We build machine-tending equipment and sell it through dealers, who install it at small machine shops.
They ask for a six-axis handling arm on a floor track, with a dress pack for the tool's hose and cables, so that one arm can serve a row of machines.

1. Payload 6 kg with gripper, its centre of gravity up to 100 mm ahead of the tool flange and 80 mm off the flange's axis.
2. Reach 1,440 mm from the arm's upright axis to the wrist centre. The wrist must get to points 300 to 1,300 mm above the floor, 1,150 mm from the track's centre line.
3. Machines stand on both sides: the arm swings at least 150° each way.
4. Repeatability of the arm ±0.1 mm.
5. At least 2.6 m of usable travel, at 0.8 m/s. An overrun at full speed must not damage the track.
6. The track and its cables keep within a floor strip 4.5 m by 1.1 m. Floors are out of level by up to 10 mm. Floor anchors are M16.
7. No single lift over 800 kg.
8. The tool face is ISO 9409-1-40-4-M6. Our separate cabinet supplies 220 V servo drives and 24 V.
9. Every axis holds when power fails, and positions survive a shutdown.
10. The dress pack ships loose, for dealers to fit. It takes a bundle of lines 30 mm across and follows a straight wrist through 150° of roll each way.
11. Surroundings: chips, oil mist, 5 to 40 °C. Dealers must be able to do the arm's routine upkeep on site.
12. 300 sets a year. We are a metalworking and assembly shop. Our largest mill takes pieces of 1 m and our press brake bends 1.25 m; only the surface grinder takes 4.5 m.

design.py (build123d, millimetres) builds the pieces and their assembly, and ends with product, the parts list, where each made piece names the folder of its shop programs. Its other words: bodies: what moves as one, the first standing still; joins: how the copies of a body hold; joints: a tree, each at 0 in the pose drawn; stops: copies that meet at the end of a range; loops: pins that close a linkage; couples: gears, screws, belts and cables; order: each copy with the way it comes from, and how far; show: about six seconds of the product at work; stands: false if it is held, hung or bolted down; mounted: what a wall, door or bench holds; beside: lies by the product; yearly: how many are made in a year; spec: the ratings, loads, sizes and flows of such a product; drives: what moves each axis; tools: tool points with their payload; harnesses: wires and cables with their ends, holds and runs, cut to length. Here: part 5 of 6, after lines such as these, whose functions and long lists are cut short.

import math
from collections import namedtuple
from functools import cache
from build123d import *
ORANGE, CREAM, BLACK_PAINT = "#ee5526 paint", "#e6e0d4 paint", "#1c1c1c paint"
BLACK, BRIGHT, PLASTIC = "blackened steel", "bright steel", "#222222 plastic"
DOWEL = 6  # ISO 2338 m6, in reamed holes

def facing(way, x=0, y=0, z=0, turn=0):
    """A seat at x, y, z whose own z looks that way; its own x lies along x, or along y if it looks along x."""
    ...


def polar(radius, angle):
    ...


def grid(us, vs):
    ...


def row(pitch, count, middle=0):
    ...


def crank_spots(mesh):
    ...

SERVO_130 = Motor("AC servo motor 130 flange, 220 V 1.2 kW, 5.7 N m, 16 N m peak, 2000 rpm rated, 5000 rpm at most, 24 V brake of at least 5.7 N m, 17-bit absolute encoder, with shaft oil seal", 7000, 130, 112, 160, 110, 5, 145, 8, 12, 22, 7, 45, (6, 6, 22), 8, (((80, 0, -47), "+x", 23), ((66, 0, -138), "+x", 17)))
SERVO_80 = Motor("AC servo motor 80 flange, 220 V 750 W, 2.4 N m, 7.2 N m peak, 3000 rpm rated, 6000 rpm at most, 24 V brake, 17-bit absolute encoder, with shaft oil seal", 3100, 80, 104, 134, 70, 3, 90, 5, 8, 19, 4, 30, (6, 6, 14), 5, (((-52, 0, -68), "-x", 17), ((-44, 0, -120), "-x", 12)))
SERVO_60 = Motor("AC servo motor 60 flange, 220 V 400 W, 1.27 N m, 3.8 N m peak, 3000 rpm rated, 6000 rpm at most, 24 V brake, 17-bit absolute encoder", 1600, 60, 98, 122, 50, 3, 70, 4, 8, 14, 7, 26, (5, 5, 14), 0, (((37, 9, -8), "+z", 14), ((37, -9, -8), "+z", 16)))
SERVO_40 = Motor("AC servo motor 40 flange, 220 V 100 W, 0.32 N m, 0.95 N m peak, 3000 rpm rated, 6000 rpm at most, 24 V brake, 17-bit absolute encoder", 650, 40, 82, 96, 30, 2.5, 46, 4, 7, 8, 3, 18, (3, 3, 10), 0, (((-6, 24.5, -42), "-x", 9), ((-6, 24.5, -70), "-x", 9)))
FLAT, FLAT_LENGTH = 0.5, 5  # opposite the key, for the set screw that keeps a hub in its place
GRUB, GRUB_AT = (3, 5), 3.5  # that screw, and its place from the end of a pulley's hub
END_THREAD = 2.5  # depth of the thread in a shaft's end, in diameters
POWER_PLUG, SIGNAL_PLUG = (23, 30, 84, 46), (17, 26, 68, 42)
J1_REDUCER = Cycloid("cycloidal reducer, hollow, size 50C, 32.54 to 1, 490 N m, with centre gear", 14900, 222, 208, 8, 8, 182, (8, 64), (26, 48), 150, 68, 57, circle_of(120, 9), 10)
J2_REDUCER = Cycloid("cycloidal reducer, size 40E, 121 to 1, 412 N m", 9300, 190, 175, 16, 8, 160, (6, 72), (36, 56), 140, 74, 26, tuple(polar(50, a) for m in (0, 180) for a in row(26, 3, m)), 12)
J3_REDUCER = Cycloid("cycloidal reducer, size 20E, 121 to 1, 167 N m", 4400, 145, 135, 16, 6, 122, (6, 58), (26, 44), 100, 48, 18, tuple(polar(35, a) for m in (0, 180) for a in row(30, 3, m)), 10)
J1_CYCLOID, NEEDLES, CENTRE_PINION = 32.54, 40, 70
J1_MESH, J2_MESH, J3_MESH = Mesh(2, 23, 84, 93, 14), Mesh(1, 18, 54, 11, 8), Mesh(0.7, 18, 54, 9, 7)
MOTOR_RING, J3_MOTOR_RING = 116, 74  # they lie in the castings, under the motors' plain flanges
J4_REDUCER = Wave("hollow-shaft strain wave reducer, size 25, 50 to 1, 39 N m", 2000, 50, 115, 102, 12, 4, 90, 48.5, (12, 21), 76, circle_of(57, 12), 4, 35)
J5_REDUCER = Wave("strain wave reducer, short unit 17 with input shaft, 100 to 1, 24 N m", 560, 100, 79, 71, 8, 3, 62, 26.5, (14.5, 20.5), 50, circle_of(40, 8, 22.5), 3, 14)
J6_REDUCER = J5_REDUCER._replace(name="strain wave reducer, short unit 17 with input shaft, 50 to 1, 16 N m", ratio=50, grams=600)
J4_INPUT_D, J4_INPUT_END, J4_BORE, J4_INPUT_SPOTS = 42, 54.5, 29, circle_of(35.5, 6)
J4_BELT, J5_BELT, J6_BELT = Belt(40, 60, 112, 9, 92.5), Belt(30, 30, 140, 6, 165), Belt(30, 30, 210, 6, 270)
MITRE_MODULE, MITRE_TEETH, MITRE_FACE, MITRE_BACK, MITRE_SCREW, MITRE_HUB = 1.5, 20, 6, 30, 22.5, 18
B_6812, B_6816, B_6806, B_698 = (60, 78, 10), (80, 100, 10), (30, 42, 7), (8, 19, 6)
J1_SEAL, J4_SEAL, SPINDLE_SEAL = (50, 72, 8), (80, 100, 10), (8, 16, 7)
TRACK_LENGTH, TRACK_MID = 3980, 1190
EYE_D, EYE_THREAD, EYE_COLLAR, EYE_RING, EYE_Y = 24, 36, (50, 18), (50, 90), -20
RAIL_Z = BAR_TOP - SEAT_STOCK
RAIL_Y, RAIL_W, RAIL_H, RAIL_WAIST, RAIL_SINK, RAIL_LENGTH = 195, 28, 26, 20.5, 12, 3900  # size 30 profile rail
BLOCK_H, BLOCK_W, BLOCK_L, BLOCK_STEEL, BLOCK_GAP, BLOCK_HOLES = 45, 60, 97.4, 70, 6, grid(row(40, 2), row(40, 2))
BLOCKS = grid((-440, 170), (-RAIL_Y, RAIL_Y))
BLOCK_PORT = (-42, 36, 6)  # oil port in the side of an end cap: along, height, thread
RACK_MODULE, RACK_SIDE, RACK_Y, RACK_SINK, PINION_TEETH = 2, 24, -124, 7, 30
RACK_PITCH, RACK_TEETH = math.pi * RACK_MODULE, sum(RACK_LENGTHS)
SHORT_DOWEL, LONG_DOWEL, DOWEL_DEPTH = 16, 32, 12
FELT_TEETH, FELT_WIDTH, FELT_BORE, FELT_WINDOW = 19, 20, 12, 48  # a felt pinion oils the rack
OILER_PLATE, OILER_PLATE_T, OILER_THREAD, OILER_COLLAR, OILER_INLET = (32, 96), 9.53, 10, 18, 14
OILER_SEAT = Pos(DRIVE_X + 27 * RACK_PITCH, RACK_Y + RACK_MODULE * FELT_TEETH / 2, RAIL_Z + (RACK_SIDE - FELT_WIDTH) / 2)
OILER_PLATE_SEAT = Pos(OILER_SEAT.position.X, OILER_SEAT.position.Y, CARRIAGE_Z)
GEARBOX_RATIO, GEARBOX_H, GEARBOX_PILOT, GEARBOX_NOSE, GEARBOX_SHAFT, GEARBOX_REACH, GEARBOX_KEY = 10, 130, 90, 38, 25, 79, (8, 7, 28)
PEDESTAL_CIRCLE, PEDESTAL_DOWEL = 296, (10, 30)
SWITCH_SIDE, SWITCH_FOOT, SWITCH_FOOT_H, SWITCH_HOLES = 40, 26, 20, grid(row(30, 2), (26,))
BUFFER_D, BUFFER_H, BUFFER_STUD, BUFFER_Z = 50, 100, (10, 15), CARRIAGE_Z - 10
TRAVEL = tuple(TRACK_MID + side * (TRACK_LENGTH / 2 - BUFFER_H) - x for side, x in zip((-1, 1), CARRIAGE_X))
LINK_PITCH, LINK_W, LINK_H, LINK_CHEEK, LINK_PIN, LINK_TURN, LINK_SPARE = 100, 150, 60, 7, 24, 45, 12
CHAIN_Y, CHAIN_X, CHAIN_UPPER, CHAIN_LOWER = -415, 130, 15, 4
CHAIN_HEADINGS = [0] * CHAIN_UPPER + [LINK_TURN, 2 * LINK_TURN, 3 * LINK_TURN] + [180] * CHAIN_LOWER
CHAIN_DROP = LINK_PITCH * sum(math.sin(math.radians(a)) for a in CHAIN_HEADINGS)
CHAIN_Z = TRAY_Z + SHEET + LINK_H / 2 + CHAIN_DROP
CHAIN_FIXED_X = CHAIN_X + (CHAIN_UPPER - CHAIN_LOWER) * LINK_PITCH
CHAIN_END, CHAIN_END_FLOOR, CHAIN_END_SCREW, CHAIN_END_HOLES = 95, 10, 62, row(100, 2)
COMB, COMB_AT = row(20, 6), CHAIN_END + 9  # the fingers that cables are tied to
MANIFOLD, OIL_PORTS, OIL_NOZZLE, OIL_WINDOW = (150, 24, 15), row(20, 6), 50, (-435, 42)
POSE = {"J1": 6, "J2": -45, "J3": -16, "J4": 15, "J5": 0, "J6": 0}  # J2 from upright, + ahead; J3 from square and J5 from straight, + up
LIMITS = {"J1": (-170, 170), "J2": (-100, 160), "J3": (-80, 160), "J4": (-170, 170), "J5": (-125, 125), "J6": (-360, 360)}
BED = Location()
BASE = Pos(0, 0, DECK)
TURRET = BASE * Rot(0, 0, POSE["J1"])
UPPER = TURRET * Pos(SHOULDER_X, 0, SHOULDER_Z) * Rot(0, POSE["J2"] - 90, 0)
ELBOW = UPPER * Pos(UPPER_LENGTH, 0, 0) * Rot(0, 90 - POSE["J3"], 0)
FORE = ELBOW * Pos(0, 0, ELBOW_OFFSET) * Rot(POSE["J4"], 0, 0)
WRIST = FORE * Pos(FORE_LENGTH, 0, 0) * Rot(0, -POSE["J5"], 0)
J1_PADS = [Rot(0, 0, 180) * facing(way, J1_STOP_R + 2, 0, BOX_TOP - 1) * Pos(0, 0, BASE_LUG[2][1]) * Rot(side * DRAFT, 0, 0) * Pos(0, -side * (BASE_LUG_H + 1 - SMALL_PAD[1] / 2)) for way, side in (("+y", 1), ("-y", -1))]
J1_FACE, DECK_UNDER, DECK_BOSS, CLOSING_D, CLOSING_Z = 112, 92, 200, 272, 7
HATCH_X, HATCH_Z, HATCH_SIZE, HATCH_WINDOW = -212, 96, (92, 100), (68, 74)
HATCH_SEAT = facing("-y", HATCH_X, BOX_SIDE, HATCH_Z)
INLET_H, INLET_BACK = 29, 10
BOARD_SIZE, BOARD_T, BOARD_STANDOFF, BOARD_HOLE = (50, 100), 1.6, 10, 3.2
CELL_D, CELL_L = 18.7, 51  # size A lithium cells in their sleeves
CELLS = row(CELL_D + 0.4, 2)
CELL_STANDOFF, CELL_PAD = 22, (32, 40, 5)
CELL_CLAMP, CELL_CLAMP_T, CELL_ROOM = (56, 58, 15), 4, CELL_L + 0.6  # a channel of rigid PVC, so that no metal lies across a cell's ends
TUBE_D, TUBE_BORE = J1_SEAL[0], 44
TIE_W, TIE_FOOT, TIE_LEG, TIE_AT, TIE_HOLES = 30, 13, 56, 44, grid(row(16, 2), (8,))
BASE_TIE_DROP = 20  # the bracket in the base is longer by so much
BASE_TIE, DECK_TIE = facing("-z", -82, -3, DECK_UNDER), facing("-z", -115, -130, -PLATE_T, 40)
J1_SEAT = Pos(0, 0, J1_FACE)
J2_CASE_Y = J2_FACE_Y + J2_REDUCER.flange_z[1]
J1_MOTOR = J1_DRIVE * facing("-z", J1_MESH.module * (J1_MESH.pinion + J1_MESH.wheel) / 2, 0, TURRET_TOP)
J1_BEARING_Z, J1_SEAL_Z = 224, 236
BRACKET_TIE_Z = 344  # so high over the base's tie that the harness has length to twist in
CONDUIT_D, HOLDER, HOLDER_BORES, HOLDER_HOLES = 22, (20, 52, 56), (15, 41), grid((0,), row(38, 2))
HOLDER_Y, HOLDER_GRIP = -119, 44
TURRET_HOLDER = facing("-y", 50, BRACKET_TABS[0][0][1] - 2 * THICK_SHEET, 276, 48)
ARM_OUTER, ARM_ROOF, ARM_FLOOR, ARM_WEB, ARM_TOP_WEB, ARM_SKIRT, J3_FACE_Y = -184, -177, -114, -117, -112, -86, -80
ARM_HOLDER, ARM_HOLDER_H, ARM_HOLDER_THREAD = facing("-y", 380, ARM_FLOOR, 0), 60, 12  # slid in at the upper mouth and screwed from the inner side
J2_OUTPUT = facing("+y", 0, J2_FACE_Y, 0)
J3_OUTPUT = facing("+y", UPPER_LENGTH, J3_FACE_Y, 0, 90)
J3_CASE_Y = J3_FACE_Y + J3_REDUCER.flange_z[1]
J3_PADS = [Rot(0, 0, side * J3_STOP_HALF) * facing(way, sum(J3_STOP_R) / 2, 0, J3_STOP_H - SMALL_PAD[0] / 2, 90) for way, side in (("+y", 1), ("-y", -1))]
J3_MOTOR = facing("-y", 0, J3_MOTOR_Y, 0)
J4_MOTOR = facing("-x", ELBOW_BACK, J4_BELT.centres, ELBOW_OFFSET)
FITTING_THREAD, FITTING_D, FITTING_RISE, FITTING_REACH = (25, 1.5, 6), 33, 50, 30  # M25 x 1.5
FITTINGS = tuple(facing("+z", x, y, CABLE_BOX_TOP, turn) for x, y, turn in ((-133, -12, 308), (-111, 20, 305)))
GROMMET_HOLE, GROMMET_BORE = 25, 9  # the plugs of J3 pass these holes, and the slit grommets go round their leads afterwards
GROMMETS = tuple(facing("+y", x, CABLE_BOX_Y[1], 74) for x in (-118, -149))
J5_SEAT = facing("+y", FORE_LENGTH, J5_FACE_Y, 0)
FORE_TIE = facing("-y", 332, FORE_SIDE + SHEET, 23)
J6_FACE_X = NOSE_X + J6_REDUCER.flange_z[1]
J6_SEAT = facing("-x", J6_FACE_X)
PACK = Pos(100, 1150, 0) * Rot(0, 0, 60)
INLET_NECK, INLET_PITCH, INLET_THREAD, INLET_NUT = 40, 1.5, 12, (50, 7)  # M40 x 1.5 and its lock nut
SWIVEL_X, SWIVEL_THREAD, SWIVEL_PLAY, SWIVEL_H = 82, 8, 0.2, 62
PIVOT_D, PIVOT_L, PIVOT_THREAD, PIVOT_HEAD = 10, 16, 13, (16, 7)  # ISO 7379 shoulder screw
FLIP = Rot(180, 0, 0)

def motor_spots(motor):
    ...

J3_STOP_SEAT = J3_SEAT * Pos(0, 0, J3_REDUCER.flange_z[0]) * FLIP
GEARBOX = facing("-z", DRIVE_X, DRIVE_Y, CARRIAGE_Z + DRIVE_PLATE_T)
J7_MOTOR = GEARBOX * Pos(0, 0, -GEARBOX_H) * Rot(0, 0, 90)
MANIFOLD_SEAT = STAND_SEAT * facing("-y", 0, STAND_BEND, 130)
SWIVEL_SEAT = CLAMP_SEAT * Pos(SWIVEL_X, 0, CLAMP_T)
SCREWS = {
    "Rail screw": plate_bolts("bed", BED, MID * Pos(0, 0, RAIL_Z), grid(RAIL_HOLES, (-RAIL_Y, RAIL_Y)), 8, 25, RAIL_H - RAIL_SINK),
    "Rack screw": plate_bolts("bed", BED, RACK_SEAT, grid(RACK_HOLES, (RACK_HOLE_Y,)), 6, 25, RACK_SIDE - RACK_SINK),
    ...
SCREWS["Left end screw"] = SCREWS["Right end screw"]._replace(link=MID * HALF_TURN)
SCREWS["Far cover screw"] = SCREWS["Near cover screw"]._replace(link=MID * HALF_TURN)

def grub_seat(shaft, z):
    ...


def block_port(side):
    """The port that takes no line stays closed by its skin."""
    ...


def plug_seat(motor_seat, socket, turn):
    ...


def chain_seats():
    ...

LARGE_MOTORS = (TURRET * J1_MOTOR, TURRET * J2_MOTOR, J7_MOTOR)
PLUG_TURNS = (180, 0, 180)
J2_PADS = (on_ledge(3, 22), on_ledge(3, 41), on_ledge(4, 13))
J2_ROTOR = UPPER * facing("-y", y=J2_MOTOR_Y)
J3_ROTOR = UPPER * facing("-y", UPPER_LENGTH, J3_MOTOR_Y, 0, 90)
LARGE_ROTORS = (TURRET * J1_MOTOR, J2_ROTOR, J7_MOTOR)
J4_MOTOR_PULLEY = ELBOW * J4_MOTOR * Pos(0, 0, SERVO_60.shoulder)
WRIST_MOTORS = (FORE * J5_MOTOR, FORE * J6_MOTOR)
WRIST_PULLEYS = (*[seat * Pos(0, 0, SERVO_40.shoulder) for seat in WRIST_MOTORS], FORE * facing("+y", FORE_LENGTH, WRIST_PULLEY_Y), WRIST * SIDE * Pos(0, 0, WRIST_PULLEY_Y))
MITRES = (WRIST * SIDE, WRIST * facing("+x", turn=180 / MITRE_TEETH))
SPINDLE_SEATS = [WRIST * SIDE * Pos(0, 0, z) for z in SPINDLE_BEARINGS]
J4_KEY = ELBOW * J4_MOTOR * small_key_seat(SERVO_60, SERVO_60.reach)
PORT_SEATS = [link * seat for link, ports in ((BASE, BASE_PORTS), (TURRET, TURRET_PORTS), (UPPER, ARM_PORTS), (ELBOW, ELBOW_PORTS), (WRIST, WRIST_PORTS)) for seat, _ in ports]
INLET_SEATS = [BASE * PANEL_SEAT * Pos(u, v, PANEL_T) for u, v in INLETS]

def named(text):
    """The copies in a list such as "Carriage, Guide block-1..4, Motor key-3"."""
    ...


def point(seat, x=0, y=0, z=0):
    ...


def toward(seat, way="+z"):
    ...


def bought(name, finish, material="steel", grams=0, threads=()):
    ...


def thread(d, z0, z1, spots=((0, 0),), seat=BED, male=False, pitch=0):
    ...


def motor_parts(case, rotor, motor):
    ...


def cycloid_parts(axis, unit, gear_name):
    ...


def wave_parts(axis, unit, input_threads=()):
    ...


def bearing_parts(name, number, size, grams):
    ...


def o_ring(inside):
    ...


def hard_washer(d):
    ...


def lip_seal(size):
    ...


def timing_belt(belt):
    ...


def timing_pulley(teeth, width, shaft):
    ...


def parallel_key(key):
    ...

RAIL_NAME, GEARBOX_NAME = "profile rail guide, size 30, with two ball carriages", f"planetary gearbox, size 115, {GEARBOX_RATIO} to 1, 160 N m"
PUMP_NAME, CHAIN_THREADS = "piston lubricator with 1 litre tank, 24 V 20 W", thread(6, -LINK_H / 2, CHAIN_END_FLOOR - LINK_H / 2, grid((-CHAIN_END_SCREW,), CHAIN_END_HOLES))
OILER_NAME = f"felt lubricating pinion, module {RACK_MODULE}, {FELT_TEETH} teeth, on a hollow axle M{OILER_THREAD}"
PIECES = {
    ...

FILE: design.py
    "Block dowel": {"bought": f"ISO2338 {DOWEL}x{SHORT_DOWEL}", "finish": BRIGHT},
    "Neck dowel": {"bought": f"ISO2338 {DOWEL}x{SHORT_DOWEL}", "finish": BRIGHT},
    "Adapter dowel": {"bought": f"ISO2338 {DOWEL}x{SHORT_DOWEL}", "finish": BRIGHT},
    "Pedestal dowel": {"bought": "ISO2338 {}x{}".format(*PEDESTAL_DOWEL), "finish": BRIGHT},
    "Clinch nut": {"bought": "CLINCH M5", "finish": "zinc steel"},
    "Small hard washer": hard_washer(10),
    "Large hard washer": hard_washer(12),
    "Base washer": bought("washer ISO 7093 M16", BLACK),
    **motor_parts("Large motor", "Large rotor", SERVO_130),
    **motor_parts("J3 motor", "J3 rotor", SERVO_80),
    **motor_parts("J4 motor", "J4 rotor", SERVO_60),
    **motor_parts("Wrist motor", "Wrist rotor", SERVO_40),
    **cycloid_parts("J1", J1_REDUCER, "centre gear"),
    **cycloid_parts("J2", J2_REDUCER, "crank gear"),
    **cycloid_parts("J3", J3_REDUCER, "crank gear"),
    **wave_parts("J4", J4_REDUCER, thread(3, J4_INPUT_END, J4_INPUT_END - 5, J4_INPUT_SPOTS)),
    **wave_parts("J5", J5_REDUCER),
    **wave_parts("J6", J6_REDUCER),
    **bearing_parts("J1 bearing", 6812, B_6812, 104),
    **bearing_parts("J4 bearing", 6816, B_6816, 150),
    **bearing_parts("J5 bearing", 6806, B_6806, 26),
    **bearing_parts("Spindle bearing", 698, B_698, 8),
    "J1 oil seal": lip_seal(J1_SEAL),
    "J4 oil seal": lip_seal(J4_SEAL),
    "Spindle oil seal": lip_seal(SPINDLE_SEAL),
    "Tube O-ring": o_ring(TUBE_D),
    "Motor O-ring": o_ring(MOTOR_RING),
    "J3 motor O-ring": o_ring(J3_MOTOR_RING),
    "Motor key": parallel_key(SERVO_130.key),
    "J3 key": parallel_key(SERVO_80.key),
    "J4 key": parallel_key(SERVO_60.key),
    "Wrist key": parallel_key(SERVO_40.key),
    "Pinion key": parallel_key(GEARBOX_KEY),
    "J4 belt": timing_belt(J4_BELT),
    "J5 belt": timing_belt(J5_BELT),
    "J6 belt": timing_belt(J6_BELT),
    "J4 hollow pulley": timing_pulley(J4_BELT.large, J4_BELT.width, J4_INPUT_D),
    "J4 motor pulley": timing_pulley(J4_BELT.small, J4_BELT.width, SERVO_60.shaft),
    "Wrist pulley": timing_pulley(J5_BELT.small, J5_BELT.width, SERVO_40.shaft),
    "Mitre gear": bought(f"mitre gear, module {MITRE_MODULE}, {MITRE_TEETH} teeth, hardened", BRIGHT, threads=thread(GRUB[0], FLAT, FLAT - GRUB[1], seat=grub_seat(SERVO_40.shaft, MITRE_SCREW))),
    "Power plug": bought("angled M23 servo power plug, 6 poles, 630 V 28 A", PLASTIC, "zinc", 150, thread(POWER_PLUG[0], -8, 0, pitch=1)),
    "Encoder plug": bought("angled M17 encoder plug, 7 poles", PLASTIC, "zinc", 90, thread(SIGNAL_PLUG[0], -8, 0, pitch=1)),
    "Power connector": bought("heavy-duty bulkhead connector 16B, modular, 9 poles of 40 A for J1 to J3, 29 of 10 A and earth, 250 V, EMC housing", "grey paint", "aluminium", 290),
    "Encoder connector": bought("heavy-duty bulkhead connector 10B, 42 poles and earth, 250 V 10 A, EMC housing", "grey paint", "aluminium", 190),
    "Board standoff": bought(f"hexagon spacer M3 x {BOARD_STANDOFF}", "brass", "brass", threads=thread(3, 0, BOARD_STANDOFF)),
    "Cell post": bought(f"hexagon spacer M3 x {CELL_STANDOFF}", "brass", "brass", threads=thread(3, 0, CELL_STANDOFF)),
    "Encoder battery": bought("primary cell ER18505, 3.6 V 4 Ah, with fuse, leads and plug", "#3a7a4a plastic", "steel", 30),
    "Cell pad": bought("self-adhesive EPDM foam pad {} x {} x {}".format(*CELL_PAD), "black rubber", "foam"),
    "Conduit holder": bought(f"double conduit clip {CONDUIT_D}, in three shells", PLASTIC, "PA6"),
    "Arm conduit holder": bought(f"double conduit clip {CONDUIT_D}, in two halves, with M5 inserts", PLASTIC, "PA6", threads=thread(5, 0, ARM_HOLDER_THREAD, HOLDER_HOLES)),
    "Conduit fitting": bought("conduit elbow M25 x 1.5, split, with swivel thread", PLASTIC, "PA6", threads=thread(FITTING_THREAD[0], 0, -FITTING_THREAD[2], male=True, pitch=FITTING_THREAD[1])),
    "Grommet": bought(f"slit grommet {GROMMET_BORE} x {GROMMET_HOLE}", "black rubber", "rubber CR"),
    "Rail": bought(RAIL_NAME, BRIGHT, grams=17400),
    "Guide block": bought(RAIL_NAME, BRIGHT, grams=880, threads=thread(8, BLOCK_H, BLOCK_H - 10, BLOCK_HOLES)),
    "Rack": bought(f"rack, module {RACK_MODULE}, {RACK_SIDE} x {RACK_SIDE}, hardened and ground", BLACK),
    "Gearbox case": bought(GEARBOX_NAME, "aluminium", "aluminium", 5600, thread(8, -GEARBOX_H, 17 - GEARBOX_H, motor_spots(SERVO_130))),
    "Gearbox output": bought(GEARBOX_NAME, BRIGHT, grams=1500, threads=thread(8, GEARBOX_REACH, GEARBOX_REACH - END_THREAD * 8)),
    "Gearbox input": bought(GEARBOX_NAME, BRIGHT, grams=400),
    "Buffer": bought(f"polyurethane buffer {BUFFER_D} x {BUFFER_H}, 90 Shore A, 200 J and 17 kN at 24 of stroke, with steel cap and M{BUFFER_STUD[0]} stud", "#a8352c rubber", "TPU", 400, thread(BUFFER_STUD[0], 0, -BUFFER_STUD[1], male=True)),
    "Overtravel switch": bought(f"inductive proximity switch, cube {SWITCH_SIDE}, range 15, PNP normally closed, 24 V 0.2 A, with terminals", PLASTIC, "PBT", 140),
    "Lifting eye": bought("eye bolt DIN580 M24, 1800 kg", "zinc steel", grams=809, threads=thread(EYE_D, 0, -EYE_THREAD, male=True)),
    "Felt pinion": bought(OILER_NAME, "#3a3a3a plastic", "felt"),
    "Oiler axle": bought(OILER_NAME, BRIGHT, threads=thread(OILER_THREAD, 0, OILER_INLET, seat=OILER_SEAT.inverse() * OILER_PLATE_SEAT, male=True)),
    "Chain link": bought(f"energy chain link, pitch {LINK_PITCH}, {LINK_W} x {LINK_H}", PLASTIC, "PA6-GF30"),
    "Chain fixed end": bought("energy chain end bracket with holes and threaded steel sockets", PLASTIC, "PA6-GF30", threads=CHAIN_THREADS),
    "Chain moving end": bought("energy chain end bracket with pins and threaded steel sockets", PLASTIC, "PA6-GF30", threads=CHAIN_THREADS),
    "Lubricator": bought(PUMP_NAME, BLACK_PAINT, "aluminium", 2300, thread(6, 0, 13, SCREWS["Pump screw"].spots)),
    "Lubricator tank": bought(PUMP_NAME, "clear", "PC", 900),
    "Oil manifold": bought("metering manifold, one inlet and five outlets, with pressure gauge", "aluminium", "aluminium", 300),
    "Dress hose": bought("corrugated conduit NW36", PLASTIC, "PA12"),
    "Spring seat": bought("spring holder clip NW36, two shells", PLASTIC, "PA6"),
    "Wear ring": bought("protector clip NW36, two shells", PLASTIC, "PA6"),
    "End sleeve": bought("ball sleeve clip NW36, two shells, with band and ring", PLASTIC, "PA6"),
    "Sleeve band": bought("ball sleeve clip NW36, two shells, with band and ring", "stainless steel"),
    "End ring": bought("ball sleeve clip NW36, two shells, with band and ring", "aluminium", "aluminium"),
    "Inlet sleeve": bought("inlet sleeve NW36 with band and cable star", PLASTIC, "PA6", threads=thread(INLET_NECK, 0, -INLET_THREAD, male=True, pitch=INLET_PITCH)),
    "Inlet nut": bought("lock nut M40 x 1.5", PLASTIC, "PA6-GF30", threads=thread(INLET_NECK, 0, INLET_NUT[1], pitch=INLET_PITCH)),
    "Inlet band": bought("inlet sleeve NW36 with band and cable star", "stainless steel"),
    "Cable insert": bought("inlet sleeve NW36 with band and cable star", "#e3d21c plastic", "TPU"),
    "Hose holder": bought("conduit clip NW36 with hinged lid", PLASTIC, "PA6"),
    "Pivot screw": bought(f"shoulder screw {PIVOT_D} x {PIVOT_L}, M{SWIVEL_THREAD}, ISO 7379, 12.9", BLACK, threads=thread(SWIVEL_THREAD, 0, -PIVOT_THREAD, male=True)),
}

# ================================================================ what moves, and how
CHAIN_BODIES = [f"chain link {k + 1}" for k in range(len(CHAIN_HEADINGS))]
BODIES = {
    "bed": "Beam-1..2",
    "carriage": "Guide block-1..4, Carriage, Drive plate, Gearbox case, Large motor-3, Power plug-3, Encoder plug-3, Pedestal flange, Pedestal tube, Mounting plate, Striker-1..2, Tow block, Tow plate, Chain moving end, Pump stand, Lubricator, Lubricator tank, Oil manifold, Base, Base washer-1..4, Cable tube, Base tie bracket-1, Tie bracket-2, Closing plate, Connector panel, Power connector, Encoder connector, Board standoff-1..4, Encoder board, Battery hatch, Cell post-1..2, Encoder battery-1..2, Cell clamp, Cell pad, J1 reducer carrier, J1 output O-ring, Tube O-ring, Small hard washer-1..9, Pinion guard, Block dowel-1..4, Pedestal dowel-1..2, Locating bush-1..2, Oiler plate, Oiler axle, Inspection cover, Tube liner, Small stop pad-1..2, Grease plug-1",
    "felt pinion": "Felt pinion",
    "pinion": "Gearbox output, Pinion key, Track pinion, Gear washer-2",
    "J7 rotor": "Large rotor-3, Motor key-3, Gearbox input",
    "turret": "Turret, J1 reducer case, J1 case O-ring, J1 bearing outer, J1 oil seal, Large motor-1..2, Motor O-ring-1..2, Power plug-1..2, Encoder plug-1..2, J1 stop, Harness bracket, Clinch nut-1..3, Turret hood, Conduit holder-1, Grease plug-2..3, Large stop pad-1..3, J2 reducer case, J2 case O-ring",
    "J1 centre gear": "J1 centre gear, J1 bearing inner",
    "J1 rotor": "Large rotor-1, Motor key-1, J1 input gear, Gear washer-1",
    "upper arm": "Upper arm, Arm conduit holder, Grease plug-4..5, J2 reducer carrier, J2 output O-ring, J3 reducer carrier, J3 output O-ring, Large hard washer-1..6, Small hard washer-10..15",
    "J2 rotor": "Large rotor-2, Motor key-2, J2 input gear",
    **{f"{axis} crank {k}": f"{axis} crank gear-{k}" for axis in ("J2", "J3") for k in (1, 2)},
    "elbow": "Elbow housing, J3 reducer case, J3 case O-ring, J3 stop, J3 motor, J3 motor O-ring, J4 reducer case, J4 motor, J4 motor plate, J4 belt, Elbow cover, Conduit fitting-1..2, Grommet-1..2, J4 bearing outer, J4 oil seal, Grease plug-6, Small stop pad-3..4",
    "J3 rotor": "J3 rotor, J3 key, J3 input gear",
    "forearm": "Forearm, J4 reducer output, J4 shaft, J4 sleeve, J4 bearing inner, Neck disc, Neck dowel, J4 stop, Forearm cover-1..2, Wrist motor-1..2, Wrist motor plate-1..2, J5 belt, J6 belt, J5 reducer case, Bearing cap, J5 bearing outer, Tie bracket-1",
    "J4 input": "J4 wave generator, J4 hollow pulley",
    "J4 rotor": "J4 rotor, J4 key, J4 motor pulley, Set screw-7",
    "wrist": "Wrist housing, J5 reducer output, J5 bearing inner, Trunnion, Spindle bearing outer-1..2, Spindle oil seal, J6 reducer case, Nose cap, Grease plug-7..8",
    "J5 input": "J5 wave generator, Wrist pulley-3, Set screw-3, Wrist key-3",
    "J5 rotor": "Wrist rotor-1, Wrist pulley-1, Set screw-1, Wrist key-1",
    "flange": "Tool flange, J6 reducer output",
    "J6 input": "J6 wave generator, Mitre gear-2, Set screw-6, Wrist key-6",
    "J6 spindle": "Mitre spindle, Mitre gear-1, Set screw-4..5, Wrist key-4..5, Wrist pulley-4, Spindle bearing inner-1..2",
    "J6 rotor": "Wrist rotor-2, Wrist pulley-2, Set screw-2, Wrist key-2",
    "swivel": "Swivel post, Pivot screw",
    **{body: f"Chain link-{k + 1}" for k, body in enumerate(CHAIN_BODIES)},
}


def screw_names(name):
    return named(f"{name}-1..{len(SCREWS[name].spots)}")


def joined(how, firsts, seconds):
    return [[first, second, how] for first in named(firsts) for second in named(seconds)]


def hinge(moves, on, seat, way, name=None):
    return {"name": name or moves, "type": "hinge", "on": on, "moves": moves, "at": point(seat), "axis": toward(seat, way)}


def arm_axis(name, moves, on, seat, way):
    return hinge(moves, on, seat, way, name) | {"range": [end - POSE[name] for end in LIMITS[name]]}


def couple(follows, drive, ratio, between, **kind):
    return {"follows": follows, "drive": drive, "ratio": ratio, "between": named(between), **kind}


JOINS = [
    *joined("weld", "Sleeper-1..5, Cross bar-1..2", "Beam-1..2"),
    *joined("weld", "Rack seat, Tray arm-1..3", "Beam-1"),
    *joined("weld", "Rail seat", "Beam-2"),
    *joined("weld", "Pedestal flange, Mounting plate", "Pedestal tube"),
    *joined("press", "Rail dowel-1..13, Rack dowel-1..8", "Rack seat"),
    *joined("press", "Block dowel-1..4, Pedestal dowel-1..2", "Carriage"),
    *joined("press", "J1 oil seal", "Turret"),
    *joined("press", "J1 bearing inner", "J1 centre gear"),
    *joined("press", "J4 bearing outer, J4 oil seal", "Elbow housing"),
    *joined("press", "Neck dowel", "Neck disc"),
    *joined("press", "Adapter dowel", "Flange adapter"),
    *joined("press", "J4 sleeve", "J4 shaft"),
    *joined("press", "Tube liner", "Cable tube"),
    *joined("press", "J5 bearing inner, Spindle bearing outer-1..2, Spindle oil seal", "Trunnion"),
    *joined("glue", "Small stop pad-1..2", "Base"),
    *joined("glue", "Large stop pad-1..3", "Turret"),
    *joined("glue", "Small stop pad-3..4", "J3 stop"),
    *joined("glue", "Cell pad", "Cell clamp"),
    *joined("clamp", "Spring seat, Wear ring-1..5, End sleeve", "Dress hose"),  # they also catch in its grooves
    *joined("press", "Clinch nut-1..3", "Harness bracket"),
]

JOINTS = [
    {"name": "J7", "type": "slide", "on": "bed", "moves": "carriage", "at": [0, RAIL_Y, RAIL_Z + RAIL_H / 2], "axis": [1, 0, 0], "range": list(TRAVEL)},
    arm_axis("J1", "turret", "carriage", TURRET * J1_SEAT, "+z"),
    arm_axis("J2", "upper arm", "turret", UPPER * Pos(0, J2_CASE_Y), "+y"),
    arm_axis("J3", "elbow", "upper arm", ELBOW * Pos(0, J3_CASE_Y), "-y"),
    arm_axis("J4", "forearm", "elbow", FORE, "+x"),
    arm_axis("J5", "wrist", "forearm", WRIST, "-y"),
    arm_axis("J6", "flange", "wrist", WRIST * Pos(J6_FACE_X), "+x"),
    hinge("pinion", "carriage", GEARBOX, "-z"),
    hinge("felt pinion", "carriage", OILER_SEAT, "+z"),
    hinge("J7 rotor", "carriage", J7_MOTOR, "-z"),
    hinge("J1 centre gear", "turret", TURRET * Pos(0, 0, J1_BEARING_Z), "+z"),
    hinge("J1 rotor", "turret", TURRET * J1_MOTOR, "-z"),
    hinge("J2 rotor", "turret", J2_ROTOR, "-z"),
    hinge("J3 rotor", "elbow", J3_ROTOR, "-z"),
    *[hinge(f"{axis} crank {k + 1}", "upper arm", UPPER * seat * Pos(*spot), "+z") for axis, seat, mesh in (("J2", J2_OUTPUT, J2_MESH), ("J3", J3_OUTPUT, J3_MESH)) for k, spot in enumerate(crank_spots(mesh))],
    hinge("J4 input", "elbow", FORE, "+x"),
    hinge("J4 rotor", "elbow", ELBOW * J4_MOTOR, "-z"),
    hinge("J5 input", "forearm", FORE * J5_SEAT, "-z"),
    hinge("J5 rotor", "forearm", WRIST_MOTORS[0], "-z"),
    hinge("J6 input", "wrist", WRIST * J6_SEAT, "-z"),
    hinge("J6 spindle", "wrist", SPINDLE_SEATS[0], "+z"),
    hinge("J6 rotor", "forearm", WRIST_MOTORS[1], "+z"),
    hinge("swivel", "bed", PACK * SWIVEL_SEAT * Pos(0, 0, -PIVOT_L / 2), "+z") | {"holds_by": "hand"},
    *[hinge(body, on, seat, "+y") | {"range": [before - heading, before - heading + LINK_TURN + LINK_SPARE], "limp": True} for body, on, seat, before, heading in zip(CHAIN_BODIES, ["carriage"] + CHAIN_BODIES, chain_seats(), [0] + CHAIN_HEADINGS, CHAIN_HEADINGS)],
]
TWO_STAGES = 1 + NEEDLES * J2_MESH.wheel / J2_MESH.pinion
COUPLES = [
    couple("pinion", "J7", -360 / (PINION_TEETH * RACK_PITCH), "Track pinion, Rack"),
    couple("felt pinion", "J7", -360 / (FELT_TEETH * RACK_PITCH), "Felt pinion, Rack"),
    couple("J7 rotor", "pinion", GEARBOX_RATIO, "Gearbox input, Gearbox output", unit=True),
    couple("J1 centre gear", "J1", -J1_CYCLOID, "J1 centre gear, J1 reducer carrier", unit=True),
    couple("J1 rotor", "J1 centre gear", -J1_MESH.wheel / J1_MESH.pinion, "J1 input gear, J1 centre gear"),
    *[couple(f"{axis} crank {k}", axis, -NEEDLES, f"{axis} crank gear-{k}, {axis} input gear", planet=True) for axis in ("J2", "J3") for k in (1, 2)],
    *[couple(f"{axis} rotor", axis, TWO_STAGES, f"{axis} input gear, {axis} crank gear-1", planet=True) for axis in ("J2", "J3")],
    couple("J4 input", "J4", -J4_REDUCER.ratio, "J4 wave generator, J4 reducer output", unit=True),
    couple("J4 rotor", "J4 input", J4_BELT.large / J4_BELT.small, "J4 motor pulley, J4 hollow pulley", belt="J4 belt-1"),
    couple("J5 input", "J5", -J5_REDUCER.ratio, "J5 wave generator, J5 reducer output", unit=True),
    couple("J5 rotor", "J5 input", 1, "Wrist pulley-1, Wrist pulley-3", belt="J5 belt-1"),
    couple("J6 input", "J6", -J6_REDUCER.ratio, "J6 wave generator, J6 reducer output", unit=True),
    couple("J6 spindle", "J6 input", -1, "Mitre gear-1..2"),
    couple("J6 rotor", "J6 spindle", 1, "Wrist pulley-2, Wrist pulley-4", belt="J6 belt-1"),  # it also turns one to one with J5
]
# Joint: motor, rated and peak torque (the lesser of reducer and geared motor; force on the track), speed
DRIVES = {
    "J7": ("Large motor-3, Large rotor-3", 1750, 4900, 900),
    "J1": ("Large motor-1, Large rotor-1", 490, 1225, 200),
    "J2": ("Large motor-2, Large rotor-2", 412, 1029, 200),
    "J3": ("J3 motor, J3 rotor", 167, 412, 170),
    "J4": ("J4 motor, J4 rotor", 39, 98, 360),
    "J5": ("Wrist motor-1, Wrist rotor-1", 22, 54, 300),
    "J6": ("Wrist motor-2, Wrist rotor-2", 11, 33, 600),
}


# ================================================================ order of assembly
def start(names):
    return {"put": [names] if "@" in names else named(names)}


def put(names, link, way, travel=60):
    return start(names) | {"from": toward(link, way), "travel": travel}


def swing_in(names, bolts):
    """Under an overhang: in from the side, then down."""
    seat = bolts.link * bolts.seat
    return [{"put": [copy], "path": [toward(seat, (0, 0, bolts.length + 2)), toward(seat, tuple(Vector(spot).normalized() * 120))]} for copy, spot in zip(names, bolts.spots)]


def fasten(*names, past=False, extra=2):
    if past:
        return swing_in(screw_names(*names), SCREWS[names[0]])
    return [{"put": screw_names(name), "from": toward(SCREWS[name].link * SCREWS[name].seat), "travel": SCREWS[name].length + extra} for name in names]


def group(name, *steps):
    return {"group": name, "steps": list(steps)}


def set_pulley(number):
    seat = WRIST_PULLEYS[number - 1]
    return put(f"Wrist key-{number}", seat, "-x", 5), put(f"Wrist pulley-{number}", seat, "+z", 20), put(f"Set screw-{number}", seat, "+x", 8)


def wrist_drive(axis, number):
    seat = WRIST_MOTORS[number - 1]
    return group(f"{axis} drive", start(f"Wrist motor-{number}, Wrist rotor-{number}"), put(f"Wrist motor plate-{number}", seat, "+z"), *fasten(f"{axis} motor screw"), *set_pulley(number))


def large_motor(number):
    return start(f"Large motor-{number}, Large rotor-{number}"), put(f"Motor key-{number}", LARGE_ROTORS[number - 1], "+x", 10)


def plug_in(number):
    return put(f"Power plug-{number}, Encoder plug-{number}", LARGE_MOTORS[number - 1], "+x", 10)


def grease(first, last):
    return [put(f"Grease plug-{k}", PORT_SEATS[k - 1], "+z", 12) for k in range(first, last + 1)]


ORDER = [
    start("Foot pad-1..10"), put("Foot stud-1..20", BED, "+z", 20),
    group("bed", start("Beam-1"), put("Sleeper-1..5, Tray arm-1..3", BED, "-z"), put("Beam-2, Rack seat", BED, "+z"), put("Rail seat", BED, "+z"), put("Cross bar-1..2", BED, "+z")),
    put("@bed", BED, "+z"), put("Jack screw-1..10", BED, "+z", 20), put("Foot washer-1..20", BED, "+z", 32), put("Foot nut-1..20", BED, "+z", 30),
    put("Floor pan", BED, "+x", TRACK_LENGTH), *fasten("Pan screw"),
    put("Rail dowel-1..13", BED, "+z"), put("Rail-1..2, Rack", BED, "+z"), *fasten("Rail screw", "Rack screw"), put("Rack dowel-1..8", BED, "+z"),
    group("lubricator", start("Pump stand"), put("Lubricator, Lubricator tank", BED, "+y"), *fasten("Pump screw"), put("Oil manifold", BED, "-y"), *fasten("Manifold screw")),
    group("carriage", start("Carriage"), put("Block dowel-1..4", BED, "-z"), put("Pedestal dowel-1..2", BED, "+z"), put("Pinion guard", BED, "-z"), *fasten("Guard screw")),
    put("Guide block-1..4", BED, "-x", 1100), put("@carriage", BED, "+z", 100), *fasten("Block screw", extra=15), put("@lubricator", BED, "+z"), *fasten("Stand screw"), put("Lifting eye-1..2", BED, "+z"),
    group("J7 motor", *large_motor(3)),
    group("J7 drive", start("Gearbox case, Gearbox output, Gearbox input"), put("Pinion key", GEARBOX, "-y", 10), put("Track pinion", GEARBOX, "+z"), put("Gear washer-2", GEARBOX, "+z"), *fasten("Pinion screw"),
          put("Drive plate", GEARBOX, "+z", 100), *fasten("Gearbox screw"), put("@J7 motor", BED, "+z"), *fasten("J7 motor screw")),
    put("@J7 drive", BED, "+z", 110), *fasten("Drive plate screw"),
    group("oiler", start("Oiler plate"), put("Oiler axle, Felt pinion", BED, "-z")), put("@oiler", BED, "+z", 90), *fasten("Oiler screw"), put("Inspection cover", BED, "+z"), *fasten("Inspection screw"),
    group("pedestal", start("Pedestal flange"), put("Pedestal tube", BED, "+z"), put("Mounting plate", BED, "+z"), put("Locating bush-1..2", BED, "+z"), put("Tie bracket-2", BED, "-y", 120), *fasten("Deck tie screw")),
    put("@pedestal", BED, "+z"), *fasten("Pedestal screw", past=True), put("Striker-1..2, Tow block", BED, "+z"), *fasten("Striker screw"),
    group("tow arm", start("Tow plate"), put("Chain moving end", BED, "+z"), *fasten("Moving end screw")),
    put("@tow arm", BED, "+x", 150), *fasten("Tow screw"),
    put("End plate-1", BED, "+x"), put("End plate-2", BED, "-x"), *fasten("Right end screw", "Left end screw"), put("Buffer-1..2", BED, "-x", 20), put("Buffer-3..4", BED, "+x", 20),
    put("Overtravel switch-1..2", BED, "+z"), *fasten("Switch screw", "Bed earth screw"),
    put("Rail cover-1..4", BED, "-y", 100), put("Rail cover-5..8", BED, "+y", 100), *fasten("Near cover screw", "Far cover screw"),
    group("tray", start("Chain tray-1"), put("Chain fixed end", BED, "+z"), *fasten("Fixed end screw")),
    put("@tray", BED, "+z"), put("Chain tray-2", BED, "+z"), *fasten("Tray screw"),
    *[start(f"Chain link-{k + 1}") | {"in_place": "opened"} for k in range(len(CHAIN_BODIES))],  # the cheeks spring over the pins on the bench, and the chain is laid in whole
    *fasten("Carriage earth screw"),
    group("J1 drive", *large_motor(1), put("J1 input gear", LARGE_MOTORS[0], "+z"), put("Gear washer-1", LARGE_MOTORS[0], "+z"), *fasten("J1 gear screw")),
    group("J2 drive", *large_motor(2), put("J2 input gear", J2_ROTOR, "+z"), *fasten("J2 gear screw")),
    group("J3 drive", start("J3 motor, J3 rotor"), put("J3 key", J3_ROTOR, "+x", 10), put("J3 input gear", J3_ROTOR, "+z"), *fasten("J3 gear screw")),
    group("J1 reducer", start("J1 reducer case, J1 reducer carrier, J1 centre gear"), put("J1 case O-ring", TURRET, "+z", 90), put("J1 output O-ring", TURRET, "-z"), put("J1 bearing outer, J1 bearing inner", TURRET, "+z")),
    *[group(f"{axis} reducer", start(f"{axis} reducer case, {axis} reducer carrier, {axis} crank gear-1..2"), put(f"{axis} case O-ring", UPPER, "+y"), put(f"{axis} output O-ring", UPPER, "-y")) for axis in ("J2", "J3")],
    group("J4 shaft", start("J4 shaft"), put("J4 sleeve", FORE, "-x")),
    group("neck disc", start("Neck disc"), put("Neck dowel", FORE, "+x")),
    group("J4 reducer", start("J4 reducer case, J4 reducer output, J4 wave generator"), put("@J4 shaft", FORE, "+x", 90), *fasten("J4 output screw")),
    group("J4 drive", start("J4 motor, J4 rotor"), put("J4 motor plate", FORE, "-x"), *fasten("J4 motor screw"), put("J4 key", J4_KEY, "+z", 5), put("J4 motor pulley", FORE, "-x"), put("Set screw-7", J4_MOTOR_PULLEY, "+x", 8)),
    wrist_drive("J5", 1), wrist_drive("J6", 2),
    group("spindle", start("Mitre spindle"), put("Wrist key-5", MITRES[0], "-x", 5), put("Mitre gear-1", WRIST, "-y"), put("Set screw-5", MITRES[0], "+x", 8)),
    group("trunnion", start("Trunnion"), put("Spindle bearing outer-1, Spindle bearing inner-1", WRIST, "+y"), put("J5 bearing outer, J5 bearing inner", WRIST, "-y"), put("@spindle", WRIST, "+y"),
          put("Spindle oil seal", WRIST, "-y"), put("Spindle bearing outer-2, Spindle bearing inner-2", WRIST, "-y")),
    group("J6 reducer", start("J6 reducer case, J6 reducer output, J6 wave generator"), put("Wrist key-6", MITRES[1], "-x", 5), put("Mitre gear-2", WRIST, "-x"), put("Set screw-6", MITRES[1], "+x", 8)),
    group("forearm", start("Forearm"), put("Wrist housing", FORE, "+x", 110), put("J5 reducer case, J5 reducer output, J5 wave generator", FORE, "+y"), *fasten("J5 case screw", "J5 output screw"),
          put("@trunnion", FORE, "-y"), *fasten("Trunnion screw"), put("Bearing cap", FORE, "-y"), *fasten("Bearing cap screw"),
          put("@J6 reducer", WRIST, "+x", 70), put("Nose cap", WRIST, "+x"), *fasten("J6 case screw"), put("Tool flange", WRIST, "+x"), *fasten("Flange screw"), *grease(7, 8),
          *[{"put": [f"@{axis} drive"], "path": [toward(seat, move) for move in ((0, 0, 15), (0, -4.5, 0), (0, 0, 100))]} for axis, seat in zip(("J5", "J6"), WRIST_MOTORS)],
          *set_pulley(3), *set_pulley(4), start("J5 belt, J6 belt") | {"in_place": "threaded"}, *fasten("J5 plate screw", "J6 plate screw"),  # the endless belts are slipped over the rims with the motors slid in
          put("Tie bracket-1", FORE, "+y"), *fasten("Forearm tie screw")),
    group("J3 stop", start("J3 stop"), *[put(f"Small stop pad-{k + 3}", ELBOW * J3_STOP_SEAT * seat, "+z", 10) for k, seat in enumerate(J3_PADS)]),
    group("elbow", start("Elbow housing"), put("@J3 reducer", ELBOW, "-y", 80), put("@J3 stop", ELBOW, "-y"), *fasten("J3 case screw", "J3 stop screw"), put("J3 motor O-ring", ELBOW, "+y", 10), put("@J3 drive", ELBOW, "+y", 170), *fasten("J3 motor screw"), *grease(6, 6),
          put("@J4 reducer", FORE, "-x", 200), *fasten("J4 case screw"), put("J4 bearing outer, J4 bearing inner", FORE, "+x"), put("J4 oil seal", FORE, "+x"), put("@neck disc", FORE, "+x"), *fasten("Neck disc screw"),
          put("J4 hollow pulley", FORE, "-x"), *fasten("J4 pulley screw"), put("@J4 drive", FORE, "-x", 140), start("J4 belt") | {"in_place": "threaded"}, *fasten("J4 plate screw"),  # this belt likewise
          put("@forearm", FORE, "+x"), *fasten("Neck screw", past=True), put("J4 stop", FORE, "+z"), *fasten("J4 stop screw")),
    group("elbow cover", start("Elbow cover"), put("Conduit fitting-1..2", ELBOW, "+z", 10), put("Grommet-1..2", ELBOW, "+y", 10)),
    group("panel", start("Connector panel"), put("Power connector, Encoder connector", BASE, "-x"), *fasten("Inlet screw"), put("Board standoff-1..4", BASE, "+x"), *fasten("Standoff screw"), put("Encoder board", BASE, "+x"), *fasten("Board screw")),
    group("cell clamp", start("Cell clamp"), put("Cell pad", BASE, "+y")),
    group("battery", start("Battery hatch"), put("Cell post-1..2", BASE, "-y"), *fasten("Cell post screw"), put("Encoder battery-1..2", BASE, "-y"), put("@cell clamp", BASE, "-y"), *fasten("Cell clamp screw")),
    group("bracket", start("Harness bracket"), put("Clinch nut-1..3", TURRET, "+y", 5)),
    group("cable tube", start("Cable tube"), put("Tube O-ring", BASE, "+z", 170)),
    group("base", start("Base"), *[put(f"Small stop pad-{k + 1}", seat, "+z", 10) for k, seat in enumerate(J1_PADS)]),
    group("arm", start("Turret"), *[put(f"Large stop pad-{k + 1}", seat, "+z", 10) for k, seat in enumerate(J2_PADS)], put("J1 oil seal", TURRET, "-z", 100), put("@J1 reducer", TURRET, "-z", 100), *fasten("J1 case screw"), put("J1 stop", TURRET, "-z"), *fasten("J1 stop screw"),
          put("@base", BASE, "-z", 100), put("Small hard washer-1..9", BASE, "-z", 100), *fasten("J1 output screw"), put("@cable tube", BASE, "-z", 270), *fasten("Tube screw"), put("Tube liner", BASE, "+z", 180), put("Base tie bracket-1", BASE, "-z", 100), *fasten("Base tie screw", "Base earth screw"),
          put("@panel", BASE, "-x"), *fasten("Panel screw"), put("@battery", BASE, "+y"), *fasten("Hatch screw"),
          put("Motor O-ring-1", TURRET, "+z", 10), put("@J1 drive", TURRET, "+z", 80), *fasten("J1 motor screw"), put("@bracket", TURRET, "+z"), *fasten("Bracket screw"), put("Conduit holder-1", TURRET, "-y"), *fasten("Turret holder screw"),
          put("@J2 reducer", TURRET, "-y"), *fasten("J2 case screw"), put("Motor O-ring-2", TURRET, "+y", 10), put("@J2 drive", TURRET, "+y", 150), *fasten("J2 motor screw"), *grease(1, 3),
          put("Upper arm", UPPER, "-y"), put("Large hard washer-1..6", UPPER, "-y", 70), *fasten("J2 output screw"), start("Arm conduit holder") | {"path": [toward(UPPER, (90, 0, 0)), toward(UPPER, (0, -80, 0))]}, *fasten("Arm holder screw"),
          put("@elbow", UPPER, "+y"), *[put(f"Small hard washer-{k}", UPPER, "-y") for k in range(10, 16)], *fasten("J3 output screw"), *grease(4, 5), plug_in(1), plug_in(2), put("@elbow cover", FORE, "-x"), *fasten("Elbow cover screw", extra=130),
          put("Forearm cover-1", FORE, "+y"), put("Forearm cover-2", FORE, "-y"), *fasten("J5 cover screw", "J6 cover screw"),
          put("Turret hood", TURRET, "-y", 180), *fasten("Hood front screw", "Hood rear screw"), put("Closing plate", BASE, "-z"), *fasten("Closing screw")),
    put("@arm", BED, "+z"), *swing_in(named("Base washer-1..4"), SCREWS["Base bolt"]), *fasten("Base bolt", past=True), plug_in(3),
    group("retractor", start("Spring channel"), put("Outlet collar", PACK, "-z", 70), put("Return spring", PACK, "-z", 70), put("Spring seat", PACK, "-z", 70), put("Dress hose", PACK, "-x", 340),
          start("Wear ring-1..5") | {"along": "Dress hose-1"}, put("End sleeve, Sleeve band, End ring", PACK, "+x", 110)),  # the clips' shells close round the hose from its sides
    group("flange clamp", start("Flange clamp"), put("Swivel post", PACK, "+z"), put("Pivot screw", PACK, "-z"), *fasten("Clamp screw")),
    put("Retractor base, Hose holder-1..2, Pack plate, Flange adapter", PACK, "+z"), put("Adapter dowel", PACK, "+z"), put("@flange clamp", PACK, "+z"), put("@retractor", PACK, "+z", 80),
    group("loop cover", start("Loop cover"), put("Inlet sleeve, Inlet band, Cable insert", PACK, "-x"), put("Inlet nut", PACK, "+x", 20)),
    put("@loop cover", PACK, "+z", 80), *fasten("Retractor screw"),
]


def chain_angles(travel):
    """The turn of each hinge of the energy chain: for two pitches of travel its bend of four links moves on by one."""
    shift, share = divmod(travel / (2 * LINK_PITCH), 1)
    first, last = LINK_TURN * share * (1 + share) / 2, 180 - LINK_TURN * (1 - share) * (2 - share) / 2
    span = Vector(LINK_PITCH * (1 - 2 * share), CHAIN_DROP) - polar(LINK_PITCH, first) - polar(LINK_PITCH, last)
    lean, spread = math.degrees(math.atan2(span.Y, span.X)), math.degrees(math.acos(span.length / (2 * LINK_PITCH)))
    headings = [0] * (CHAIN_UPPER - int(shift) - 1) + [first, lean - spread, lean + spread, last] + [180] * len(CHAIN_HEADINGS)
    turns = [now - drawn for now, drawn in zip(headings, CHAIN_HEADINGS)]
    return {body: round(turn - before, 3) for body, turn, before in zip(CHAIN_BODIES, turns, [0] + turns)}


def reach(*angles, seconds=0.8):
    return {"move": {name: angle - drawn for (name, drawn), angle in zip(POSE.items(), angles)}, "seconds": seconds}


def run_track(begin, end, step=25):
    places = range(begin, end, step if end > begin else -step)
    return [{"move": {"J7": place, **chain_angles(place)}, "seconds": step / 500, "steady": True} for place in (*places[1:], end)]


SHOW = [
    reach(-75, 35, -5, 0, -50, 0, seconds=1.2), reach(-75, 58, 0, 0, -32, 0, seconds=0.5), reach(-30, 5, 0, 60, -60, 90),
    *run_track(0, 600),
    reach(100, 35, -5, 0, -50, 180, seconds=1.2), reach(100, 58, 0, 0, -32, 180, seconds=0.5), reach(*POSE.values(), seconds=1.2),
]

# ================================================================ wiring
# The drives stand behind their breakers in a cabinet of their own, whose stop button and contactors cut their supply and drop the brakes; its 24 V and 5 V outputs are fused.
# Each motor, the base, the carriage and the bed have an earth wire of their own from the cabinet; the base's is a core of the first power cable, on the connector's earth contact.
# 220 V three-phase from each drive, rated and peak: J1, J2 and J7 9 and 25 A, J3 4.2 and 12.6 A, J4 2.6 and 7.8 A, J5 and J6 1.1 and 3.3 A; by the arm's two power cables, their connector and the power harness (J7: its own cable)
# The screens of the track's cables end in the hoods' EMC glands; each encoder's screen goes on by a pin of its own to the motor's frame
# 24 V from each drive's brake output: 0.8 A for the large motors, 0.3 A for the others; the same way
# 5 V, 0.15 A an encoder, and an RS-485 pair to each drive: by the arm's encoder cable, its connector and the encoder harness (J7: its own cable); with 5 m to the cabinet, J5 loses 0.17 V
# 3.6 V, under 1 mA, from two cells through the encoder board, to keep the turns counted (J7: a cell at its drive). 24 V, 0.8 A from a cabinet output to the lubricator
# 24 V, 20 mA to each overtravel switch by its own cable; its output goes to a limit input of the J7 drive
AXES = tuple(POSE)
FEEDS = dict(zip(AXES, ((1.5, 9, 0.8), (1.5, 9, 0.8), (0.75, 4.2, 0.3), (0.5, 2.6, 0.3), (0.34, 1.1, 0.3), (0.34, 1.1, 0.3))))  # mm2, phase and brake amps
MOTOR_CORES = (("U", "red"), ("V", "white"), ("W", "black"), ("PE", "green-yellow"), ("BK+", "brown"), ("BK-", "blue"))
ENCODER_CORES = (("5V", "red 0.25 mm2"), ("0V", "black 0.25 mm2"), ("D+", "green"), ("D-", "yellow"), ("BAT", "orange"), ("BAT0", "grey"), ("screen", "white"))
CONNECTORS = named("Power connector, Encoder connector")
FINE = ("Micro-Fit 2x3", "Micro-Fit 2x4")
ELBOW_LOOPS = (((-95, -134, -45), (-150, -126, 45), (-104, -114, 135), (-84, -75, 198)), ((-95, -160, -45), (-134, -152, 45), (-90, -116, 135), (-68, -48, 198)))
BOX_BENDS = (((-130, -9, 128), (-114, -1, 115), (-96, 3, 120), (-80, 3, 125)), ((-107, 17, 135), (-94, 7, 131), (-80, -2, 134)))  # from the fittings to the J4 sleeve
PANEL_LOOPS = (((-228, 46, 86), (-200, 6, 104), (-172, -4, 70), (-140, 14, 36)), ((-228, -2, 70), (-196, -44, 52), (-156, -46, 38), (-122, -16, 32)))  # slack, by which the panel comes off the base
# Up to each hold or plug: power, encoders
FREE_LENGTHS = {"foot": (270, 260), "waist": (402, 418), "J1": (425, 440), "J2": (392, 402), "turret": (425, 478), "arm": (608, 608), "lid": (524, 559), "box": (83, 83), "J3": (265, 275), "J4": (225, 185), "fore": (508, 476), "J5": (210, 215), "J6": (95, 90)}


def end(on, by, seat, **more):
    return {"on": on, "by": by, "at": point(seat), "out": toward(seat), "row": toward(seat, "+y"), **more}


def hold(kind, copy, seat, **more):
    return {kind: copy, "at": point(seat), "along": toward(seat), **more}


def via(link, *points):
    return [point(link, *place) for place in points]


def covered(cover, *stops):
    return {"via": list(stops), "cover": cover}


def socket(on, by, seat, motor, k, **more):
    mouth, way, _ = motor.sockets[k]
    return end(on, by, seat * facing(way, *mouth), keyed="coded housings", **more)


def angled_plug(number, k):
    name, size, by = (("Power", POWER_PLUG, "M23 6"), ("Encoder", SIGNAL_PLUG, "M17 7"))[k]
    outlet = plug_seat(LARGE_MOTORS[number - 1], k, PLUG_TURNS[number - 1]) * facing("+x", size[3], 0, size[2])
    return end(f"Large motor-{number}", by, outlet, drawn=f"{name} plug-{number}", keyed="axis label on plug and socket")


def arm_harness(name, k):
    """From a connector in the base to the six motors; k is 0 for power and 1 for the encoders, which run side by side.

    Through J1 the wires lie loose and greased, so that each twists by itself.
    Where a bundle lies against the edge of a tie bracket, a short braided sleeve goes round it under the tie.
    The elbow cover is threaded on over the plugs and hangs on the conduits while J4 is plugged; then the slack is drawn into the forearm and tied.
    To take the cover off, J3, J5 and J6 are unplugged and that tie is cut.
    """
    side, lane, lid = 1 - 2 * k, HOLDER_Y - HOLDER_BORES[k], FITTINGS[k]
    contacts = INLET_SEATS[k] * facing("-z", z=-INLET_BACK)
    hole, free = GROMMETS[1 - k].position, {stop: lengths[k] for stop, lengths in FREE_LENGTHS.items()}
    return {
        "name": name, "after": "Power plug-2",
        "ends": {
            "base": end(CONNECTORS[k], "ferrule", contacts, pins={str(n + 1): point(contacts, *spot) for n, spot in enumerate(grid(row(4.6, 6), row(5.5, 7)))}),  # the insert takes crimp contacts
            "J1": angled_plug(1, k),
            "J2": angled_plug(2, k),
            "J3": socket("J3 motor-1", ("M17 7", "M12 8")[k], ELBOW * J3_MOTOR, SERVO_80, k, after="@elbow cover"),
            "J4": socket("J4 motor-1", FINE[k], ELBOW * J4_MOTOR, SERVO_60, k),
            "J5": socket("Wrist motor-1", FINE[k], WRIST_MOTORS[0], SERVO_40, k, after="@elbow cover"),
            "J6": socket("Wrist motor-2", FINE[k], WRIST_MOTORS[1], SERVO_40, k, after="@elbow cover"),
        },
        "holds": {
            "foot": hold("tie", "Base tie bracket-1", BASE * facing("+x", BASE_TIE.position.X, 10 * side, DECK_UNDER - TIE_AT - BASE_TIE_DROP)),
            "waist": hold("tie", "Harness bracket-1", TURRET * facing("+z", -10 * side, -26 - k, BRACKET_TIE_Z)),
            "turret": hold("by", "Conduit holder-1", TURRET * TURRET_HOLDER * facing("+x", z=HOLDER_BORES[k])),
            "arm": hold("by", "Arm conduit holder-1", UPPER * ARM_HOLDER * facing("+x", z=ARM_FLOOR - lane)),
            "lid": hold("by", f"Conduit fitting-{k + 1}", ELBOW * lid * facing("-x", FITTING_REACH + 7, 0, FITTING_RISE), after="@elbow cover"),
            "box": {"at": point(ELBOW * lid, z=-10), "along": toward(ELBOW, "-z")},
            "fore": hold("tie", "Tie bracket-1", FORE * facing("+x", FORE_TIE.position.X, 10 + 6 * side, 14), after="@elbow cover"),
        },
        "runs": [
            covered("ties", "base", free["foot"], *via(BASE, *PANEL_LOOPS[k]), "foot"),
            ["foot", free["waist"], *via(BASE, (-16, 9 * side, 36), (0, 9 * side, 100)), *via(TURRET, (-6 * side, 6 * side, 240)), "waist"],
            covered("sleeve", "waist", free["J1"], *via(TURRET, (-50, -27, 392 + 10 * k), (-120, -6, 362 + 28 * k), (-225, 30, 320 + 70 * k), (-255, 105, 298 + 90 * k)), "J1"),
            covered("sleeve", "waist", free["J2"], *via(TURRET, (-8 * side, -20, 385), (12 + 14 * k, 20, 450), (40, 62 + 60 * k, 595)), "J2"),
            covered("braid", "waist", free["turret"], *via(TURRET, (-45, -44 - 10 * k, 388 + 16 * k), (-105 - 22 * k, -52, 345), (-100 - 12 * k, -84, 290), (-62, lane + 6, 262), (0, lane, 246)), "turret"),
            covered("conduit 16", "turret", free["arm"], *via(TURRET, (100, lane, 330), (138, lane - 8, 380), (150, lane - 12, 428), (140, lane - 10, 478), (100, lane, 526)), "arm", free["lid"],
                    *via(ELBOW, *ELBOW_LOOPS[k]), "lid"),
            ["lid", free["box"], "box"],
            covered("braid", "box", free["fore"], *via(ELBOW, *BOX_BENDS[k]), *via(FORE, (-50, 6 * side, -3 * side), (0, 6 * side, -2 * side), (135, 6 * side, -2 * side), (215, 12 * side, -24), (275, 6 * side, -4)), "fore"),
            ["fore", free["J6"], "J6"],
            covered("sleeve", "box", free["J3"], *via(ELBOW, (hole.X + 4, 10, hole.Z + 14), (hole.X, hole.Y, hole.Z), (hole.X - 4, 72 + 40 * k, 30)), "J3"),
            covered("sleeve", "box", free["J4"], *via(ELBOW, (-120 + 10 * k, 48, 112 + 12 * k), (-108, 105, 122 + 16 * k)), "J4"),
            covered("sleeve", "fore", free["J5"], *via(FORE, (385, 14 * side, -18), (430, 14 * side, -31)), "J5"),
        ],
    }


def power_harness():
    wires = []
    for n, (axis, (section, amps, brake)) in enumerate(FEEDS.items()):
        for pin, (core, colour) in enumerate(MOTOR_CORES, 1):
            size, load = ("AWG24 flex", brake) if "BK" in core else (f"{section} mm2 flex", 0 if core == "PE" else amps)
            wires.append([f"{axis} {core}", f"base.{6 * n + pin}", f"{axis}.{pin}", f"{size} {colour}", load])
    return arm_harness("Power", 0) | {"wires": wires}


def encoder_harness():
    """Each encoder has two thin screened pairs, for supply and data, and two wires that join the battery's leads in the connector's crimp contacts."""
    harness = arm_harness("Encoder", 1) | {"cables": [], "wires": []}
    harness["ends"]["cells"] = {"board": "Encoder board-1", "ref": "J3"}
    harness["runs"].append(covered("ties", "cells", 125, *via(BASE, (-212, -28, 98)), "base"))
    for n, axis in enumerate(AXES):
        first, nets = n * len(ENCODER_CORES), {"BAT": f"BAT{n + 1}", "BAT0": "GND"}
        cores = [[nets.get(core, f"{axis} {core}"), str(first + pin), str(pin), colour, 0.15 if "V" in core else 0.01] for pin, (core, colour) in enumerate(ENCODER_CORES, 1)]
        for section, d, pair in ((0.25, 3, cores[:2]), (0.14, 2.6, cores[2:4] + cores[6:])):
            harness["cables"].append({"kind": f"2x{section} twisted screened ETFE torsion robot cable", "d": d, "from": "base", "to": axis, "cores": pair})
        for k, (net, contact, pin, colour, amps) in enumerate(cores[4:6], 1):
            harness["wires"] += [[net, *ends, f"AWG26 flex {colour}", amps] for ends in ((f"cells.{2 * n + k}", f"base.{contact}"), (f"base.{contact}", f"{axis}.{pin}"))]
    return harness


def cell_leads(k):
    """A cell's own leads end in a plug behind its clamp. The extension from the board is long enough to come out with the hatch, and the cells are changed one at a time."""
    name, u = f"Cell {k + 1}", CELLS[k]
    top, pair = BASE * HATCH_SEAT * facing("-y", u, -CELL_L / 2, 3), BASE * HATCH_SEAT * facing("-y", u, -8, CELL_STANDOFF + CELL_CLAMP_T + 4)

    def plug(seat, mates):
        return {"by": "JST SM 2", "at": point(seat), "out": toward(seat), "row": toward(seat, "+x"), "body": "carriage", "mates": mates, "keyed": "either plug takes either cell"}

    def wires(start, stop):
        return [[net, f"{start}.{pin}", f"{stop}.{pin}", f"AWG24 {colour}", 0.01] for net, pin, colour in ((f"CELL{k + 1}", 1, "red"), ("GND", 2, "black"))]

    return [
        {"name": name, "after": "@battery", "ends": {"cell": end(f"Encoder battery-{k + 1}", "lead", top * Rot(0, 0, 90)), "plug": plug(pair, f"{name} extension.plug")},
         "runs": [["cell", 55, point(BASE * HATCH_SEAT, u, -34, 18), "plug"]], "wires": wires("cell", "plug")},
        {"name": f"{name} extension", "after": "@panel", "ends": {"board": {"board": "Encoder board-1", "ref": f"J{k + 1}", "keyed": "either socket takes either cell"}, "plug": plug(pair * FLIP, f"{name}.plug") | {"after": "@battery"}},
         "holds": {"clamp": hold("tie", "Cell clamp-1", pair * Pos(0, 0, -30), after="@battery")},
         "runs": [["board", 330, *via(BASE, (-205 + u, -72, 70), (-200 + u, -55, 135), (-180 + u, 10, 138), (HATCH_X + u, 55, 138)), "clamp", 19, "plug"]], "wires": wires("board", "plug")},
    ]

def track_cable(name, lane, last, way, deck, *cables):
    """From the cabinet through the energy chain to the carriage; lane is its finger on the chain's ends, deck its place on the bracket under the arm."""
    d = math.hypot(*[cable["d"] for cable in cables]) * (1.2 if cables[1:] else 1)
    y, z = CHAIN_Y + COMB[lane], CHAIN_Z - LINK_H / 2 + CHAIN_END_FLOOR + d / 2 + 0.5
    fixed = facing("+x", CHAIN_FIXED_X - COMB_AT, y, z - CHAIN_DROP)
    holds = {"fixed": hold("tie", "Chain fixed end-1", fixed), "moving": hold("tie", "Chain moving end-1", facing("+x", CHAIN_X - COMB_AT, y, z))}
    if deck:
        holds["deck"] = hold("tie", "Tie bracket-2", BASE * DECK_TIE * facing("-x", 0, *deck))
    return {"name": name, "after": "Power plug-3", "ends": {"cabinet": {"by": "open", "at": point(fixed, z=-120), "out": toward(fixed)}, "unit": last}, "holds": holds,
            "runs": [["cabinet", 121, "fixed"], {"via": ["fixed", IN_CHAIN, "moving"], "chain": True}, ["moving", *way, "unit"]],
            "cables": list(cables)}


def chain_cable(kind, d, **load):
    return {"kind": f"{kind} chain cable", "d": d, "from": "cabinet", "to": "unit", **load}


def oil_line(port, last, *way):
    nozzle = MANIFOLD_SEAT * facing("-y", OIL_PORTS[port], -OIL_NOZZLE, 8)
    return {"name": f"Oil line {port + 1}", "after": "@lubricator", "ends": {"manifold": end("Oil manifold-1", "fitting", nozzle), "unit": last}, "runs": [["manifold", *way, "unit"]],
            "cables": [{"kind": "PU hose 4x2.5", "d": 4, "from": "manifold", "to": "unit"}]}


def block_line(port, block, length):
    """Pushed into the block before the carriage is lowered on, and drawn up through its window."""
    x, y = BLOCKS[block]
    side, low = math.copysign(1, y), RAIL_Z + BLOCK_PORT[1]
    down = [MANIFOLD_SEAT.position.X + OIL_PORTS[port], OIL_WINDOW[1], low + 2]
    across = [[down[0] + 60, 30 + 20 * side, low - 15], [x - 110, 50 * side, low - 8]] if x > 0 else []
    return oil_line(port, end(f"Guide block-{block + 1}", "fitting", Pos(x, y, RAIL_Z) * block_port(-side), after="Guide block-1"), length, down, *across, [x + BLOCK_PORT[0], 110 * side, low - 2])


def hood(k):
    return end(CONNECTORS[k], "heavy-duty", INLET_SEATS[k] * Pos(0, 0, INLET_H), keyed="housings of two sizes", amps=(40, 10)[k])


def straight_cores(axis, cores, amps):
    return [[f"{axis} {core}", str(pin), str(pin), colour, 0 if core in ("PE", "screen") else min(amps, 0.8) if "BK" in core else amps] for pin, (core, colour) in enumerate(cores, 1)]
